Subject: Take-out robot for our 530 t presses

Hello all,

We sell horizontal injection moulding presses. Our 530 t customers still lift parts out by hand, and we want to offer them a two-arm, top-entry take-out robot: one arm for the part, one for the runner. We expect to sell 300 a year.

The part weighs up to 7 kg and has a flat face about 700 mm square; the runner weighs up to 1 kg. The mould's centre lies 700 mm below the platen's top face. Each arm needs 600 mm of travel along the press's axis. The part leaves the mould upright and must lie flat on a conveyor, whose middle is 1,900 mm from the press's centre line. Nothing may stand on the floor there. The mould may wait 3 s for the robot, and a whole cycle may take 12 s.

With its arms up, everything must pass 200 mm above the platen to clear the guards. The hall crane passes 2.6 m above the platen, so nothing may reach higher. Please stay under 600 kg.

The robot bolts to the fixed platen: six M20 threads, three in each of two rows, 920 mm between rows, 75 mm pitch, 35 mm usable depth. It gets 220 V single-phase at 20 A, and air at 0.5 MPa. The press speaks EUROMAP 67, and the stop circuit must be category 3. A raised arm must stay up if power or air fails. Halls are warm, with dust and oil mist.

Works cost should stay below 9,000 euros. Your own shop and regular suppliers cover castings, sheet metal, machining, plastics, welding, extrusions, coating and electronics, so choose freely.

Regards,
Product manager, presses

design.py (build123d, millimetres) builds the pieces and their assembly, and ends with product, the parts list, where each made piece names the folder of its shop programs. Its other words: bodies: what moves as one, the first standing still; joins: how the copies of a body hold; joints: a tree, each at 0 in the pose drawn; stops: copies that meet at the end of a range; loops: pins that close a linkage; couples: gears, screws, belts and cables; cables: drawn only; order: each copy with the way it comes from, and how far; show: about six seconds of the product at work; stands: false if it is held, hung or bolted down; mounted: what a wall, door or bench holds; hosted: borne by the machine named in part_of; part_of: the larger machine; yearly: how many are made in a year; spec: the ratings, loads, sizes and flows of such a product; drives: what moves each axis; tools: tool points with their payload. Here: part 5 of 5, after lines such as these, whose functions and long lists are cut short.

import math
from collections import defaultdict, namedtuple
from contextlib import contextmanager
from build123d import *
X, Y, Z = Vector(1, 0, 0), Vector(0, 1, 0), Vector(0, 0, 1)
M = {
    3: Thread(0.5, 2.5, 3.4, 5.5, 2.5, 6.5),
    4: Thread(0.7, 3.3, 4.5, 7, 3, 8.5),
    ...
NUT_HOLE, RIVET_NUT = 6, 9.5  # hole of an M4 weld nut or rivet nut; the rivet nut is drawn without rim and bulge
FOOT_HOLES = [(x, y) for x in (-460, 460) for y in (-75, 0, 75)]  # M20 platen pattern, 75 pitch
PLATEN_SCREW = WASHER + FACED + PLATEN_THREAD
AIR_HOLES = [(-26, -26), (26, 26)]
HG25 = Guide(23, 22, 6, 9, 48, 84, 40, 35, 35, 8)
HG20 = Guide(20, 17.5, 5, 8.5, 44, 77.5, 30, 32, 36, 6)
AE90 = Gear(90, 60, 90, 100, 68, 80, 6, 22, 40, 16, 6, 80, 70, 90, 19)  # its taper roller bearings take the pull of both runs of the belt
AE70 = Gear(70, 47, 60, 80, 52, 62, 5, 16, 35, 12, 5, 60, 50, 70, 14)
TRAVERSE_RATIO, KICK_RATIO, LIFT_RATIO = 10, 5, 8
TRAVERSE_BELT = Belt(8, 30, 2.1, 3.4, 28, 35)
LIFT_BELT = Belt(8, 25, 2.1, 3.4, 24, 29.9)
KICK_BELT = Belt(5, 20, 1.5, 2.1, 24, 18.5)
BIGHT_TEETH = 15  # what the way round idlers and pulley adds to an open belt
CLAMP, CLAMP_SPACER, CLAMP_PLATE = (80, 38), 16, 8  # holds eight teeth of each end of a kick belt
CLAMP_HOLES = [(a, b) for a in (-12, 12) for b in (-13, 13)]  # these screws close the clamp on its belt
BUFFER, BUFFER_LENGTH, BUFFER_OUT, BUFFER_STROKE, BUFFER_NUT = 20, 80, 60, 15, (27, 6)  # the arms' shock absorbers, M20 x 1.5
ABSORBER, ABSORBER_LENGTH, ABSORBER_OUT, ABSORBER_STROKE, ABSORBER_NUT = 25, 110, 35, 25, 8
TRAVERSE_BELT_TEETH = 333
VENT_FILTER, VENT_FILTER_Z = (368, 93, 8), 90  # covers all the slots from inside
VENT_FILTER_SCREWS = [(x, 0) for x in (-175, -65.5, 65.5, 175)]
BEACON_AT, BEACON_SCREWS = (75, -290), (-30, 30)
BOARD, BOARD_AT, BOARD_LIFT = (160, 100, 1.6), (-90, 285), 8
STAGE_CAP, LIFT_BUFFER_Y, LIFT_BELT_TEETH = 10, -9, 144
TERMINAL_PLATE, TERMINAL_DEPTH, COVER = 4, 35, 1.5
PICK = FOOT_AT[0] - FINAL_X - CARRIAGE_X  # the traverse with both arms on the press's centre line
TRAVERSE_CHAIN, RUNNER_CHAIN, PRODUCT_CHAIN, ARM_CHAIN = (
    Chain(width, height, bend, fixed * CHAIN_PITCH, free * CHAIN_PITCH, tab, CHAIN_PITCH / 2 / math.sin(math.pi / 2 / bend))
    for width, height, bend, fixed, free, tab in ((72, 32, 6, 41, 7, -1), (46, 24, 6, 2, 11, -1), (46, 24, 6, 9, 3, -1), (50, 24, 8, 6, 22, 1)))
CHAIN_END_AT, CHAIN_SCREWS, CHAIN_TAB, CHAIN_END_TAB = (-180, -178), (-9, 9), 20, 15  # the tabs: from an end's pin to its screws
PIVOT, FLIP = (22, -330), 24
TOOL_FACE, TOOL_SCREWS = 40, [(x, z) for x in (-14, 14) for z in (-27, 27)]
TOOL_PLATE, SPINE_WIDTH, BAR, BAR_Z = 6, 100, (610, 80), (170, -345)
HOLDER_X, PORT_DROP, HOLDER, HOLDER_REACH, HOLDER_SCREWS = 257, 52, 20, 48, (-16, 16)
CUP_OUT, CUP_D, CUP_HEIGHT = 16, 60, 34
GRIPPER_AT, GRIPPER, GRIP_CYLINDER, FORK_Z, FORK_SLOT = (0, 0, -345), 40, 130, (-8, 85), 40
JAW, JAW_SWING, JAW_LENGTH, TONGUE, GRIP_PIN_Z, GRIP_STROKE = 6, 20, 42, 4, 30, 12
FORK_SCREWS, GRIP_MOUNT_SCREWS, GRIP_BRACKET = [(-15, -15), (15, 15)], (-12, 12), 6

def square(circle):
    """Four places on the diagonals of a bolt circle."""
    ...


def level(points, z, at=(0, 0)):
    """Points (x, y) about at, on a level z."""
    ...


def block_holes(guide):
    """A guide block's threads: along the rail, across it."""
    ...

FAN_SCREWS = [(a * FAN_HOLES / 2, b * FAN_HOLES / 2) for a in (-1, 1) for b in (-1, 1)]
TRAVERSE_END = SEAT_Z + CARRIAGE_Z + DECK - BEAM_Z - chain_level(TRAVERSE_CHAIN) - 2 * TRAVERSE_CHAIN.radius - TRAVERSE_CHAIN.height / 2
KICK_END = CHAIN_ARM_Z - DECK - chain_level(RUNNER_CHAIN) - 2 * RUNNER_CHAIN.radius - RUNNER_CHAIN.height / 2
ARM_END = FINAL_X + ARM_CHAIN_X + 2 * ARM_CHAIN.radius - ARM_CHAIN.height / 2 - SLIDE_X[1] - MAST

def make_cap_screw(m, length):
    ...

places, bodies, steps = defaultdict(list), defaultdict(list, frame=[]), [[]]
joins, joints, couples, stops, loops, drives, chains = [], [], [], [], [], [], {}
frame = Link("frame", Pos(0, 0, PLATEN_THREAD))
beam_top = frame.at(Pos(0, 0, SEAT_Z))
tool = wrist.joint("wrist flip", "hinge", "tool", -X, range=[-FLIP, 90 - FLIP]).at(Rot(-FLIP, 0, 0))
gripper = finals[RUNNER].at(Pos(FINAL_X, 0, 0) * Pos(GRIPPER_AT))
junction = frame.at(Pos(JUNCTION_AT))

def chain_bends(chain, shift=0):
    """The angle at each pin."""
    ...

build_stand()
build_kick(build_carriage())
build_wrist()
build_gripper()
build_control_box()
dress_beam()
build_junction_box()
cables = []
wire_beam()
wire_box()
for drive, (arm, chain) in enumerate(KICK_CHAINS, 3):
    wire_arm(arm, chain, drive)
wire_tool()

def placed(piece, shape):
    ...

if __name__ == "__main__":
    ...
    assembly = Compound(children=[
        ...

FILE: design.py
        *placed("Cap screw M4x20", make_cap_screw(4, 20)),  # Cap screw M4x20
        *placed("Cap screw M4x30", make_cap_screw(4, 30)),  # Cap screw M4x30
        *placed("Cap screw M4x55", make_cap_screw(4, 55)),  # Cap screw M4x55
        *placed("Cap screw M5x10", make_cap_screw(5, 10)),  # Cap screw M5x10
        *placed("Cap screw M5x12", make_cap_screw(5, 12)),  # Cap screw M5x12
        *placed("Cap screw M5x16", make_cap_screw(5, 16)),  # Cap screw M5x16
        *placed("Cap screw M5x20", make_cap_screw(5, 20)),  # Cap screw M5x20
        *placed("Cap screw M6x10", make_cap_screw(6, 10)),  # Cap screw M6x10
        *placed("Cap screw M6x16", make_cap_screw(6, 16)),  # Cap screw M6x16
        *placed("Cap screw M6x20", make_cap_screw(6, 20)),  # Cap screw M6x20
        *placed("Cap screw M6x25", make_cap_screw(6, 25)),  # Cap screw M6x25
        *placed("Cap screw M6x30", make_cap_screw(6, 30)),  # Cap screw M6x30
        *placed("Cap screw M6x35", make_cap_screw(6, 35)),  # Cap screw M6x35
        *placed("Cap screw M6x110", make_cap_screw(6, 110)),  # Cap screw M6x110
        *placed("Cap screw M6x140", make_cap_screw(6, 140)),  # Cap screw M6x140
        *placed("Cap screw M8x35", make_cap_screw(8, 35)),  # Cap screw M8x35
        *placed("Cap screw M8x40", make_cap_screw(8, 40)),  # Cap screw M8x40
        *placed("Cap screw M8x45", make_cap_screw(8, 45)),  # Cap screw M8x45
        *placed("Cap screw M8x65", make_cap_screw(8, 65)),  # Cap screw M8x65
        *placed("Cap screw M8x90", make_cap_screw(8, 90)),  # Cap screw M8x90
        *placed("Cap screw M12x35", make_cap_screw(12, 35)),  # Cap screw M12x35
        *placed("Cap screw M16x45", make_cap_screw(16, 45)),  # Cap screw M16x45
        *placed("Cap screw M20x55", make_cap_screw(20, PLATEN_SCREW)),  # Cap screw M20x55
    ])


def bought(name, material, finish, grams=None, threads=None):
    return {"bought": name, "material": material, "finish": finish, **({"grams": grams} if grams else {}), **({"threads": threads} if threads else {})}


def female(m, points, way, depth):
    return [{"male": False, "d": m, "pitch": M[m].pitch, "from": list(p), "to": list(Vector(p) + way * depth)} for p in points]


def male(m, length):
    return [{"male": True, "d": m, "pitch": M[m].pitch, "from": [0, 0, 0], "to": [0, 0, -length]}]


def chain_inserts(chain, proud):
    return female(4, [(-CHAIN_END_TAB, y, chain.tab * (chain.height / 2 - 2)) for y in CHAIN_SCREWS], Z * chain.tab, proud + 2)


def open_belt(belt, teeth, grams):
    """The cut length counts the bight round the pulley."""
    return bought(f"open toothed belt HTD 8M, {belt.width} wide, high-flex steel cord, {teeth + BIGHT_TEETH} teeth", "rubber", "black rubber", grams)


def gear_motor(kind, gear, ratio, belt, servo, grams):
    large = gear is AE90
    reducer = f"planetary reducer size {gear.size}, {ratio}:1, for {3200 if large else 1370:,} N radial load"
    threads = female(gear.screw, level(square(gear.circle), 0), -Z, 10) + female(gear.screw, level(square(gear.motor_circle), -gear.length), Z, 14)
    return {
        f"{kind} reducer": bought(reducer, "steel", "aluminium", 2200 if large else 980, threads),
        f"{kind} reducer output": bought(reducer, "steel", "steel", 750 if large else 320, female(gear.screw, [(0, 0, gear.reach)], -Z, 16)),
        f"{kind} reducer input": bought(reducer, "steel", "steel", 250 if large else 100),
        f"{kind} servo": bought(servo, "aluminium", "black paint", grams[0]),
        f"{kind} servo rotor": bought(servo, "steel", "steel", grams[1]),
        f"{kind} pulley": bought(f"timing pulley HTD {belt.pitch}M, {belt.teeth} teeth, {belt.width} wide, keyed", "aluminium", "aluminium"),
    }


def running(cycle):
    """Splits each move, which starts and ends gently, into steps of less than a link, and lets the chains roll along."""
    pose, show = defaultdict(float), []
    for seconds, move in cycle:
        start = {axis: pose[axis] for axis in move}
        count = max(math.ceil(abs((move[axis] - start[axis]) * chains[axis][1]) / 22) for axis in move if axis in chains)
        times = [seconds * math.acos(1 - 2 * k / count) / math.pi for k in range(count + 1)]
        for k in range(1, count + 1):
            now = {axis: start[axis] + (end - start[axis]) * k / count for axis, end in move.items()}
            for axis, (chain, share, links) in chains.items():
                if axis in move:
                    now |= {link.body: bend - drawn for link, bend, drawn in zip(links, chain_bends(chain, share * now[axis]), chain_bends(chain))}
            now = {joint: round(value, 2) for joint, value in now.items() if round(value, 2) != pose[joint]}
            show.append({"move": now, "seconds": round(times[k] - times[k - 1], 3), "steady": True})
            pose.update(now)
    return show


S235, S355, DC01, C45 = "mild steel S235", "structural steel S355", "steel DC01", "steel C45"
ALUMINIUM, EXTRUSION, ALUMINIUM_SHEET = "aluminium 6061-T6", "aluminium 6063-T6", "aluminium 5052-H32"
PAINT, WHITE, GREY, ZINC, BLACKENED = "#d6d8d2 paint", "#eef0f2 paint", "#8b8f90 paint", "zinc steel", "blackened steel"
ANODISED, DARK, BLACK, LIGHT = "anodised aluminium", "black anodised", "black plastic", "light grey plastic"
GUIDE_25, GUIDE_20 = "linear guide HG25, profile rail and block", "linear guide HG20, profile rail and block"
LOCK_CYLINDER = "air cylinder, bore 20, stroke 15, spring extended, with two reed switches"
WRIST_CYLINDER = "air cylinder, bore 50, stroke 50, with end cushions, exhaust throttles, bronze-bushed eyes and two reed switches"
GRIPPER_CYLINDER = "air cylinder, bore 32, stroke 12, spring return, with reed switch"
cup = tool.at(Pos(HOLDER_X, TOOL_FACE + 2 * TOOL_PLATE + HOLDER / 2, BAR_Z[1] - PORT_DROP))

product = {
    "name": "Cartesian take-out robot with two telescopic arms",
    "yearly": 300,
    "pieces": {
        "Riser foot": {"folder": "riser_foot", "material": S235, "finish": PAINT},
        "Riser web": {"folder": "riser_web", "material": S235, "finish": PAINT},
        "Riser rib": {"folder": "riser_rib", "material": S235, "finish": PAINT},
        "Riser gusset": {"folder": "riser_gusset", "material": S235, "finish": PAINT},
        "Riser top": {"folder": "riser_top", "material": S235, "finish": PAINT},
        "Support foot": {"folder": "support_foot", "material": S235, "finish": PAINT},
        "Support belly": {"folder": "support_belly", "material": S235, "finish": PAINT},
        "Support back": {"folder": "support_back", "material": S235, "finish": PAINT},
        "Support side": {"folder": "support_side", "material": S235, "finish": PAINT},
        "Support flange": {"folder": "support_flange", "material": S235, "finish": PAINT},
        "Traverse beam": {"folder": "traverse_beam", "material": S235, "finish": PAINT},
        "Rail pad": {"folder": "rail_pad", "material": S235, "finish": PAINT},
        "Nut bar": {"folder": "nut_bar", "material": S235, "finish": PAINT},
        "Stop block": {"folder": "stop_block", "material": S235, "finish": ZINC},
        "Root stop block": {"folder": "root_stop_block", "material": S235, "finish": ZINC},
        "Striker": {"folder": "striker", "material": S235, "finish": ZINC},
        "Anchor cap": {"folder": "anchor_cap", "material": S235, "finish": ZINC},
        "Kick motor plate": {"folder": "kick_motor_plate", "material": S235, "finish": ZINC},
        "Return lug": {"folder": "return_lug", "material": S235, "finish": ZINC},
        "Shipping lock": {"folder": "shipping_lock", "material": S235, "finish": ZINC},
        "End cap": {"folder": "end_cap", "material": DC01, "finish": PAINT},
        "End cap cheek": {"folder": "end_cap_cheek", "material": DC01, "finish": PAINT},
        "Chain tray": {"folder": "chain_tray", "material": DC01, "finish": PAINT},
        "Tip plate": {"folder": "tip_plate", "material": DC01, "finish": PAINT},
        "Tray strap": {"folder": "tray_strap", "material": DC01, "finish": PAINT},
        "Kick tray": {"folder": "kick_tray", "material": DC01, "finish": PAINT},
        "Kick end cover": {"folder": "kick_end_cover", "material": DC01, "finish": PAINT},
        "Junction box": {"folder": "junction_box", "material": DC01, "finish": WHITE},
        "Junction switch end": {"folder": "junction_switch_end", "material": DC01, "finish": WHITE},
        "Junction socket end": {"folder": "junction_socket_end", "material": DC01, "finish": WHITE},
        "Junction cover": {"folder": "junction_cover", "material": DC01, "finish": WHITE},
        "Box body": {"folder": "box_body", "material": DC01, "finish": WHITE},
        "Box front": {"folder": "box_front", "material": DC01, "finish": WHITE},
        "Box back": {"folder": "box_back", "material": DC01, "finish": WHITE},
        "Lid": {"folder": "lid", "material": DC01, "finish": WHITE},
        "Lid end": {"folder": "lid_end", "material": DC01, "finish": WHITE},
        "Lid tongue": {"folder": "lid_tongue", "material": DC01, "finish": WHITE},
        "Zone cam": {"folder": "zone_cam", "material": DC01, "finish": GREY},
        "Home cam": {"folder": "home_cam", "material": DC01, "finish": ZINC},
        "Arm flag": {"folder": "arm_flag", "material": DC01, "finish": GREY},
        "Gear panel": {"folder": "gear_panel", "material": ALUMINIUM_SHEET, "finish": "aluminium"},
        "Chain arm": {"folder": "chain_arm", "material": S355, "finish": ZINC},
        "Gripper bracket": {"folder": "gripper_bracket", "material": S355, "finish": ZINC},
        "Air bracket": {"folder": "air_bracket", "material": S235, "finish": PAINT},
        "Stop nut bar": {"folder": "stop_nut_bar", "material": S235, "finish": ZINC},
        "Kick beam": {"folder": "kick_beam", "material": EXTRUSION, "finish": PAINT},
        "Middle stage": {"folder": "middle_stage", "material": EXTRUSION, "finish": ANODISED},
        "Final stage": {"folder": "final_stage", "material": EXTRUSION, "finish": ANODISED},
        "Cable duct": {"folder": "cable_duct", "material": EXTRUSION, "finish": ANODISED},
        "Carriage plate": {"folder": "carriage_plate", "material": ALUMINIUM, "finish": ANODISED},
        "Short motor leg": {"folder": "short_motor_leg", "material": ALUMINIUM, "finish": ANODISED},
        "Long motor leg": {"folder": "long_motor_leg", "material": ALUMINIUM, "finish": ANODISED},
        "Chain mast": {"folder": "chain_mast", "material": ALUMINIUM, "finish": ANODISED},
        "Belt anchor": {"folder": "belt_anchor", "material": ALUMINIUM, "finish": ANODISED},
        "Idler roller": {"folder": "idler_roller", "material": ALUMINIUM, "finish": ANODISED},
        "Kick end plate": {"folder": "kick_end_plate", "material": ALUMINIUM, "finish": ANODISED},
        "Slide plate": {"folder": "slide_plate", "material": ALUMINIUM, "finish": ANODISED},
        "Pulley block": {"folder": "pulley_block", "material": ALUMINIUM, "finish": ANODISED},
        "Upper pulley block": {"folder": "upper_pulley_block", "material": ALUMINIUM, "finish": ANODISED},
        "Stage cap": {"folder": "stage_cap", "material": S355, "finish": ZINC},
        "Clamp spacer": {"folder": "clamp_spacer", "material": ALUMINIUM, "finish": ANODISED},
        "Arm foot": {"folder": "arm_foot", "material": ALUMINIUM, "finish": ANODISED},
        "Flip block": {"folder": "flip_block", "material": ALUMINIUM, "finish": ANODISED},
        "Tool spine": {"folder": "tool_spine", "material": ALUMINIUM, "finish": ANODISED},
        "Tool bar": {"folder": "tool_bar", "material": ALUMINIUM, "finish": ANODISED},
        "Gripper fork": {"folder": "gripper_fork", "material": ALUMINIUM, "finish": ANODISED},
        "Wrist cheek": {"folder": "wrist_cheek", "material": ALUMINIUM, "finish": DARK},
        "Cup holder": {"folder": "cup_holder", "material": ALUMINIUM, "finish": DARK},
        "Left cup holder": {"folder": "left_cup_holder", "material": ALUMINIUM, "finish": DARK},
        "Terminal plate": {"folder": "terminal_plate", "material": ALUMINIUM_SHEET, "finish": ANODISED},
        "Product terminal cover": {"folder": "product_terminal_cover", "material": ALUMINIUM_SHEET, "finish": WHITE},
        "Runner terminal cover": {"folder": "runner_terminal_cover", "material": ALUMINIUM_SHEET, "finish": WHITE},
        "Idler axle": {"folder": "idler_axle", "material": C45, "finish": BLACKENED},
        "Lock bush": {"folder": "lock_bush", "material": C45, "finish": BLACKENED},
        "Flip pin": {"folder": "flip_pin", "material": C45, "finish": "steel"},
        "Gripper jaw": {"folder": "gripper_jaw", "material": C45, "finish": "nickel"},
        "Interlock board": {"folder": "interlock_board", "material": "FR4", "finish": "green plastic"},
        "Traverse rail": bought(GUIDE_25, "steel", "steel", 9340),
        "Traverse block": bought(GUIDE_25, "steel", "steel", 510, female(6, level(block_holes(HG25), HG25.total), -Z, HG25.thread)),
        "Kick rail": bought(GUIDE_20, "steel", "steel", 2520),
        "Arm rail": bought(GUIDE_20, "steel", "steel", 2210),
        "Guide block": bought(GUIDE_20, "steel", "steel", 300, female(5, level(block_holes(HG20), HG20.total), -Z, HG20.thread)),
        "Shaft washer M6": bought("shaft end washer 6.6 x 28 x 2", "steel", ZINC),
        "Shaft washer M5": bought("shaft end washer 5.5 x 20 x 2", "steel", ZINC),
        "Idler bearing inner ring": {"bought": "BEARING 6201"},
        "Idler bearing outer ring": {"bought": "BEARING 6201"},
        "Idler washer": bought("hardened washer 8.4 x 17 x 2.5", "steel", BLACKENED),
        "Washer M20": {"bought": "ISO7089 M20", "finish": BLACKENED},
        "Washer M16": {"bought": "ISO7089 M16", "finish": BLACKENED},
        "Traverse belt": open_belt(TRAVERSE_BELT, TRAVERSE_BELT_TEETH, 530),
        "Traverse belt wrap": open_belt(TRAVERSE_BELT, TRAVERSE_BELT_TEETH, 45),
        "Lift belt": open_belt(LIFT_BELT, LIFT_BELT_TEETH, 185),
        "Lift belt wrap": open_belt(LIFT_BELT, LIFT_BELT_TEETH, 35),
        "Doubling belt": bought("endless toothed belt HTD 8M, 20 wide, steel cord", "rubber", "black rubber", 305),
        "Runner kick belt": bought("toothed belt HTD 5M, 20 wide, steel cord, cut to length", "rubber", "black rubber", 235),
        "Product kick belt": bought("toothed belt HTD 5M, 20 wide, steel cord, cut to length", "rubber", "black rubber", 225),
        "Kick return pulley": bought("tension pulley HTD 5M, 24 teeth, on two ball bearings and an eccentric sleeve", "aluminium", "aluminium", 50),
        "Kick return sleeve": bought("tension pulley HTD 5M, 24 teeth, on two ball bearings and an eccentric sleeve", "steel", "steel", 35),
        "Kick clamp plate": bought("clamping plate for HTD 5M, 20 wide", "steel", ZINC, None, female(4, level(CLAMP_HOLES, 0), Z, CLAMP_PLATE)),
        "Doubling return pulley": bought("tension pulley HTD 8M, 24 teeth, on two ball bearings and an eccentric sleeve", "aluminium", "aluminium", 140),
        "Doubling return sleeve": bought("tension pulley HTD 8M, 24 teeth, on two ball bearings and an eccentric sleeve", "steel", "steel", 35),
        "Doubling clamp plate": bought("clamping plate for HTD 8M, 20 wide", "steel", ZINC, None, female(4, level(CLAMP_HOLES, 0), Z, CLAMP_PLATE)),
        "Buffer": bought("hydraulic shock absorber M20 x 1.5, stroke 15, 120 J", "steel", BLACKENED, 150, [{**male(BUFFER, BUFFER_LENGTH)[0], "pitch": 1.5}]),
        "Buffer nut": bought("steel locknut M20 x 1.5", "steel", BLACKENED, None, [{**female(BUFFER, [(0, 0, 0)], Z, BUFFER_NUT[1])[0], "pitch": 1.5}]),
        "Bumper": bought("urethane bumper 25 x 25, 95 Shore A, with M6 stud", "rubber", "black rubber", 24, male(6, 10)),
        "Shock absorber": bought("hydraulic shock absorber M25 x 1.5, stroke 25, 136 J", "steel", BLACKENED, 300, male(ABSORBER, ABSORBER_LENGTH)),
        "Absorber nut": bought("locknut M25 x 1.5", "steel", BLACKENED, None, female(ABSORBER, [(0, 0, 0)], Z, ABSORBER_NUT)),
        "Traverse chain link": bought("cable chain 28 x 64, R68", "PA6-GF30", BLACK),
        "Traverse chain anchor": bought("cable chain 28 x 64, R68", "PA6-GF30", BLACK),
        "Kick chain link": bought("cable chain 20 x 38, R68", "PA6-GF30", BLACK),
        "Kick chain anchor": bought("cable chain 20 x 38, R68", "PA6-GF30", BLACK),
        "Arm chain link": bought("cable chain 20 x 42, R68", "PA6-GF30", BLACK),
        "Arm chain anchor": bought("cable chain 20 x 42, R68", "PA6-GF30", BLACK),
        "Traverse chain end": bought("cable chain 28 x 64, R68", "PA6-GF30", BLACK, None, chain_inserts(TRAVERSE_CHAIN, TRAVERSE_END)),
        "Kick chain end": bought("cable chain 20 x 38, R68", "PA6-GF30", BLACK, None, chain_inserts(RUNNER_CHAIN, KICK_END)),
        "Arm chain end": bought("cable chain 20 x 42, R68", "PA6-GF30", BLACK, None, chain_inserts(ARM_CHAIN, ARM_END)),
        "Proximity switch": bought("inductive proximity switch 24 V", "PBT-GF30", "#e07a2c plastic", 40),
        "Gap switch": bought("photoelectric distance switch 24 V, range 20 to 300 mm", "PBT-GF30", BLACK, 40),
        "Servo drive": bought("servo drive 220 V 1 kW, 6 A, 18 A peak, with safe torque off and DC link terminals", "PC V0", BLACK, 1100),
        "Circuit breaker": bought("circuit breaker 2-pole 220 V 20 A", "PC V0", LIGHT, 240),
        "Mains filter": bought("mains filter 250 V 30 A", "aluminium", ZINC, 300),
        "Contactor": bought("contactor 25 A with mirror contact, coil 24 V", "PC V0", LIGHT, 480),
        "Safety controller": bought("safety controller 24 V 4 W, PL e, four two-channel inputs, monitored reset, delayed force-guided outputs", "PC V0", "yellow plastic", 330),
        "Power supply": bought("power supply 220 V to 24 V 150 W", "aluminium", "aluminium", 750),
        "Motion controller": bought("five-axis motion controller 24 V 10 W", "PC V0", BLACK, 450),
        "Braking resistor": bought("braking resistor 50 ohm 120 W with thermal switch", "aluminium", "aluminium", 300),
        "Vacuum switch": bought("vacuum switch 24 V, set to -50 kPa", "PBT-GF30", LIGHT, 45),
        "Pressure switch": bought("air pressure switch 24 V, set to 0.4 MPa", "PBT-GF30", LIGHT, 45),
        "Terminal strip": bought("double-deck terminal strip 64-way 32 A, with earth terminals", "PC V0", LIGHT, 450),
        "Press relays": bought("relay module 24 V, eight force-guided relays with potential-free contacts 6 A", "PC V0", "green plastic", 280),
        "Arm terminals": bought("plug-in terminal block", "PC V0", "green plastic", 25),
        "Sensor box": bought("sensor distribution box 4 x M8", "PC V0", "white plastic", 80),
        "Fan": bought("fan 140 mm 24 V 4 W", "PBT-GF30", BLACK, 190, female(4, level(FAN_SCREWS, 0), Z, 25)),
        "Fan filter": bought("filter and finger guard for a 140 mm fan", "ABS V0", BLACK, 70),
        "Vent filter": bought("filter mat in a frame 368 x 93 x 8, with M4 inserts", "ABS V0", BLACK, 90, female(4, level(VENT_FILTER_SCREWS, 0), Z, VENT_FILTER[2] - 1)),
        "Back brush": bought("brush seal 22 x 160 x 14 for two belts, polyamide bristles", "PA6 V0", BLACK),
        "End brush": bought("brush seal 56 x 25 x 12 for one belt, polyamide bristles", "PA6 V0", BLACK),
        "Toggle latch": bought("toggle latch clip", "stainless steel 304", "stainless steel", 25),
        "Latch keeper": bought("keeper for a toggle latch", "stainless steel 304", "stainless steel", 6),
        "Beacon base": bought("LED beacon 24 V 3 W", "ABS", "white plastic", 180, female(4, [(x, 0, 0) for x in BEACON_SCREWS], Z, 10)),
        "Beacon lens": bought("LED beacon 24 V 3 W", "PC", "#f0262c plastic", 90),
        "Valve terminal": bought("valve terminal 24 V 5 W, 5/3 valve for the wrist, detented valve for the gripper, valves for locks and vacuum, a spare, and vacuum ejector", "aluminium", "aluminium", 520),
        "Filter regulator": bought("filter regulator G1/4 with gauge", "aluminium", "aluminium", 600, female(5, level(AIR_HOLES, 0), -Z, 12)),
        "Regulator knob": bought("filter regulator G1/4 with gauge", "ABS", "#4f7fdc plastic", 70),
        "Grommet": bought("grommet 28 x 22", "rubber", "black rubber"),
        "Cap button": bought("push-in rubber buffer 16 x 12", "rubber", "black rubber"),
        "Main switch": bought("rocker switch 2-pole 250 V 30 A, 22 x 30", "PA6 V0", BLACK, 20),
        "Press socket": bought("EUROMAP 67 socket, 50 contacts", "aluminium", "grey paint", 220),
        "Pendant socket": bought("round panel socket M23, 19 contacts", "brass", "nickel", 60, [{**male(20, 10)[0], "pitch": 1.5}]),
        "Socket nut": bought("locknut M20 x 1.5", "brass", "nickel", None, [{**female(20, [(0, 0, 0)], Z, 5)[0], "pitch": 1.5}]),
        "Tube manifold": bought("bulkhead strip of four push-in fittings, for 4 and 6 mm tube", "brass", "brass", 140),
        "Lock cylinder": bought(LOCK_CYLINDER, "aluminium", "aluminium", 110),
        "Lock rod": bought(LOCK_CYLINDER, "steel", "chrome", 35),
        "Wrist cylinder": bought(WRIST_CYLINDER, "aluminium", DARK, 820),
        "Wrist rod": bought(WRIST_CYLINDER, "steel", "chrome", 290),
        "Grip cylinder": bought(GRIPPER_CYLINDER, "aluminium", "#2b2e30 paint", 330, female(5, [(0, y, GRIP_CYLINDER) for y in GRIP_MOUNT_SCREWS], -Z, 12)),
        "Grip rod": bought(GRIPPER_CYLINDER, "steel", "chrome", 95),
        "Flange bush": bought("flanged bush 12 x 16 x 8, oiled sintered bronze", "sintered bronze", "bronze"),
        "Lever pin": bought("hardened dowel pin ISO 8734 10 x 55", "steel", "steel"),
        "Trunnion pin": bought("hardened dowel pin ISO 8734 10 x 75", "steel", "steel"),
        "Stop pin": bought("hardened dowel pin ISO 8734 10 x 75", "steel", "steel"),
        "Cross pin": bought("hardened dowel pin ISO 8734 5 x 16", "steel", "steel"),
        "Jaw pin": {"bought": "ISO2338 6x40"},
        "Dowel 12x30": {"bought": "ISO2338 12x30"},
        "Dowel 8x24": {"bought": "ISO2338 8x24"},
        "Dowel 6x16": {"bought": "ISO2338 6x16"},
        "Diamond pin": bought("hardened diamond dowel pin 6 m6 x 16", "steel", "steel"),
        "Set screw": {"bought": "ISO4026 M6x5"},
        "Pin keeper screw": {"bought": "ISO4026 M8x10"},
        "Cable gland": bought("cable gland M16 x 1.5 with cord grip", "PA6 V0", BLACK, None, [{**male(16, 9)[0], "pitch": 1.5}]),
        "Gland nut": bought("locknut M16 x 1.5 for a cable gland", "PA6 V0", BLACK, None, [{**female(16, [(0, 0, 0)], Z, 5)[0], "pitch": 1.5}]),
        "Duct plug": bought("ribbed end plug for tube 30 x 50", "LDPE", LIGHT),
        "Tube plug": bought("blanking plug for a 6 mm push-in fitting", "PP", "#2f8fd0 plastic"),
        "Cup stem": bought("bellows suction cup 60 mm on an M10 stem", "brass", "brass", 25, male(10, 6)),
        "Suction cup": bought("bellows suction cup 60 mm on an M10 stem", "silicone", "#d8d8d2 plastic", 25),
        "Port plug": bought("blanking plug M10", "brass", "brass", None, male(10, 6)),
        "Sealing plug": bought("taper sealing plug M8", "brass", "brass", None, male(8, 6)),
        "Tee fitting": bought("push-in tee for 6 mm tube, M8", "brass", "#2f8fd0 plastic", 14, male(8, 8)),
        "Cover post": bought("hexagon spacer M4 x 35, male and female", "brass", "brass", None, male(4, 10) + female(4, [(0, 0, TERMINAL_DEPTH)], -Z, 8)),
        "Board post": bought("hexagon spacer M3 x 8, male and female", "brass", "brass", None, male(3, 4.5) + female(3, [(0, 0, BOARD_LIFT)], -Z, 6)),
        "Weld nut": bought("weld nut DIN 929 M4", "steel", "steel", None, female(4, [(0, 0, 0)], Z, 3.5)),
        "Rivet nut": bought("flush rivet nut M4", "steel", ZINC, None, female(4, [(0, 0, 0)], Z, RIVET_NUT)),
        "Earth stud": bought("earth weld stud M6 with ring lug, toothed washer and nut", "steel", "brass"),
        "Earth lug": bought("earth ring lug M4 on a toothed washer", "copper", "brass"),
        "Edge grommet": bought("split six-way cable entry plate with cord grip", "rubber", "black rubber"),
        "Entry grommet": bought("split six-way cable grommet with cord grip", "rubber", "black rubber"),
        "Button screw M3x6": {"bought": "ISO7380 M3x6", "finish": ZINC},
        "Button screw M4x6": {"bought": "ISO7380 M4x6", "finish": ZINC},
        "Button screw M4x8": {"bought": "ISO7380 M4x8", "finish": ZINC},
        "Button screw M4x10": {"bought": "ISO7380 M4x10", "finish": ZINC},
        "Button screw M4x16": {"bought": "ISO7380 M4x16", "finish": ZINC},
        "Button screw M4x25": {"bought": "ISO7380 M4x25", "finish": ZINC},
        "Button screw M5x10": {"bought": "ISO7380 M5x10", "finish": ZINC},
        "Cap screw M4x20": {"bought": "ISO4762 M4x20", "finish": BLACKENED},
        "Cap screw M4x30": {"bought": "ISO4762 M4x30", "finish": BLACKENED},
        "Cap screw M4x55": {"bought": "ISO4762 M4x55", "finish": BLACKENED},
        "Cap screw M5x10": {"bought": "ISO4762 M5x10", "finish": BLACKENED},
        "Cap screw M5x12": {"bought": "ISO4762 M5x12", "finish": BLACKENED},
        "Cap screw M5x16": {"bought": "ISO4762 M5x16", "finish": BLACKENED},
        "Cap screw M5x20": {"bought": "ISO4762 M5x20", "finish": BLACKENED},
        "Cap screw M6x10": {"bought": "ISO4762 M6x10", "finish": BLACKENED},
        "Cap screw M6x16": {"bought": "ISO4762 M6x16", "finish": BLACKENED},
        "Cap screw M6x20": {"bought": "ISO4762 M6x20", "finish": BLACKENED},
        "Cap screw M6x25": {"bought": "ISO4762 M6x25", "finish": BLACKENED},
        "Cap screw M6x30": {"bought": "ISO4762 M6x30", "finish": BLACKENED},
        "Cap screw M6x35": {"bought": "ISO4762 M6x35", "finish": BLACKENED},
        "Cap screw M6x110": {"bought": "ISO4762 M6x110", "finish": BLACKENED},
        "Cap screw M6x140": {"bought": "ISO4762 M6x140", "finish": BLACKENED},
        "Cap screw M8x35": {"bought": "ISO4762 M8x35", "finish": BLACKENED},
        "Cap screw M8x40": {"bought": "ISO4762 M8x40", "finish": BLACKENED},
        "Cap screw M8x45": {"bought": "ISO4762 M8x45", "finish": BLACKENED},
        "Cap screw M8x65": {"bought": "ISO4762 M8x65", "finish": BLACKENED},
        "Cap screw M8x90": {"bought": "ISO4762 M8x90", "finish": BLACKENED},
        "Cap screw M12x35": {"bought": "ISO4762 M12x35", "finish": BLACKENED},
        "Cap screw M16x45": {"bought": "ISO4762 M16x45", "finish": BLACKENED},
        "Cap screw M20x55": {"bought": "ISO4762 M20x55", "finish": BLACKENED, "hosted": True},
        **gear_motor("Traverse", AE90, TRAVERSE_RATIO, TRAVERSE_BELT, "AC servo motor 220 V 750 W 2.39 N m with absolute encoder", (1750, 650)),
        **gear_motor("Kick", AE70, KICK_RATIO, KICK_BELT, "AC servo motor 220 V 400 W 1.27 N m with absolute encoder", (950, 350)),
        **gear_motor("Lift", AE90, LIFT_RATIO, LIFT_BELT, "AC servo motor 220 V 1 kW 3.18 N m with absolute encoder and brake 5 N m", (3000, 850)),
    },
    "bodies": bodies,
    "joins": joins,
    "joints": joints,
    "stops": stops,
    "loops": loops,
    "couples": couples,
    "drives": drives,
    # The product arm carries this tool and a part of 7 kg. The four cups press with 570 N, twice what that part needs when it is lifted upright at 1 g
    "tools": [{"on": "Tool spine-1", "at": tool.point((0, TOOL_FACE + TOOL_PLATE, sum(BAR_Z) / 2)), "payload_kg": 7},
              {"on": "Gripper fork-1", "at": gripper.point((0, 0, FORK_Z[0])), "payload_kg": 1}],
    "cables": cables,
    "order": steps[0],
    # One cycle: into the mould, grip, out, drop the runner, lay the part down
    "show": running([
        (2.8, {"traverse": PICK, "wrist flip": -FLIP, "product kick": -220, "runner kick": 140}),
        (0.8, {"product vertical": -600, "runner vertical": -600}),
        (0.35, {"product kick": -120, "runner kick": 30, "grip": GRIP_STROKE}),
        (0.35, {"product kick": -350, "runner kick": 180}),
        (0.8, {"product vertical": 0, "runner vertical": 0}),
        (2.8, {"traverse": 0, "product kick": 0}),
        (0.8, {"product vertical": -300, "runner vertical": -150, "wrist flip": 90 - FLIP, "grip": 0}),
        (0.7, {"product vertical": 0, "runner vertical": 0, "runner kick": 0, "wrist flip": 0}),
    ]),
    "stands": False,
    "mounted": ["Riser foot-1", *[f"Cap screw M20x55-{k + 1}" for k in range(len(FOOT_HOLES))]],
    "part_of": "injection moulding machine",
    "spec": {"grams": 510000, "volts": 220, "watts": 2860,
             "flows": [{"of": "air", "bar": 0.6, "in": cup.point((HOLDER_REACH + 14, 0, 14)), "out": cup.point((CUP_OUT, HOLDER / 2 + CUP_HEIGHT - 2, PORT_DROP)), "bore": 4}]},
}
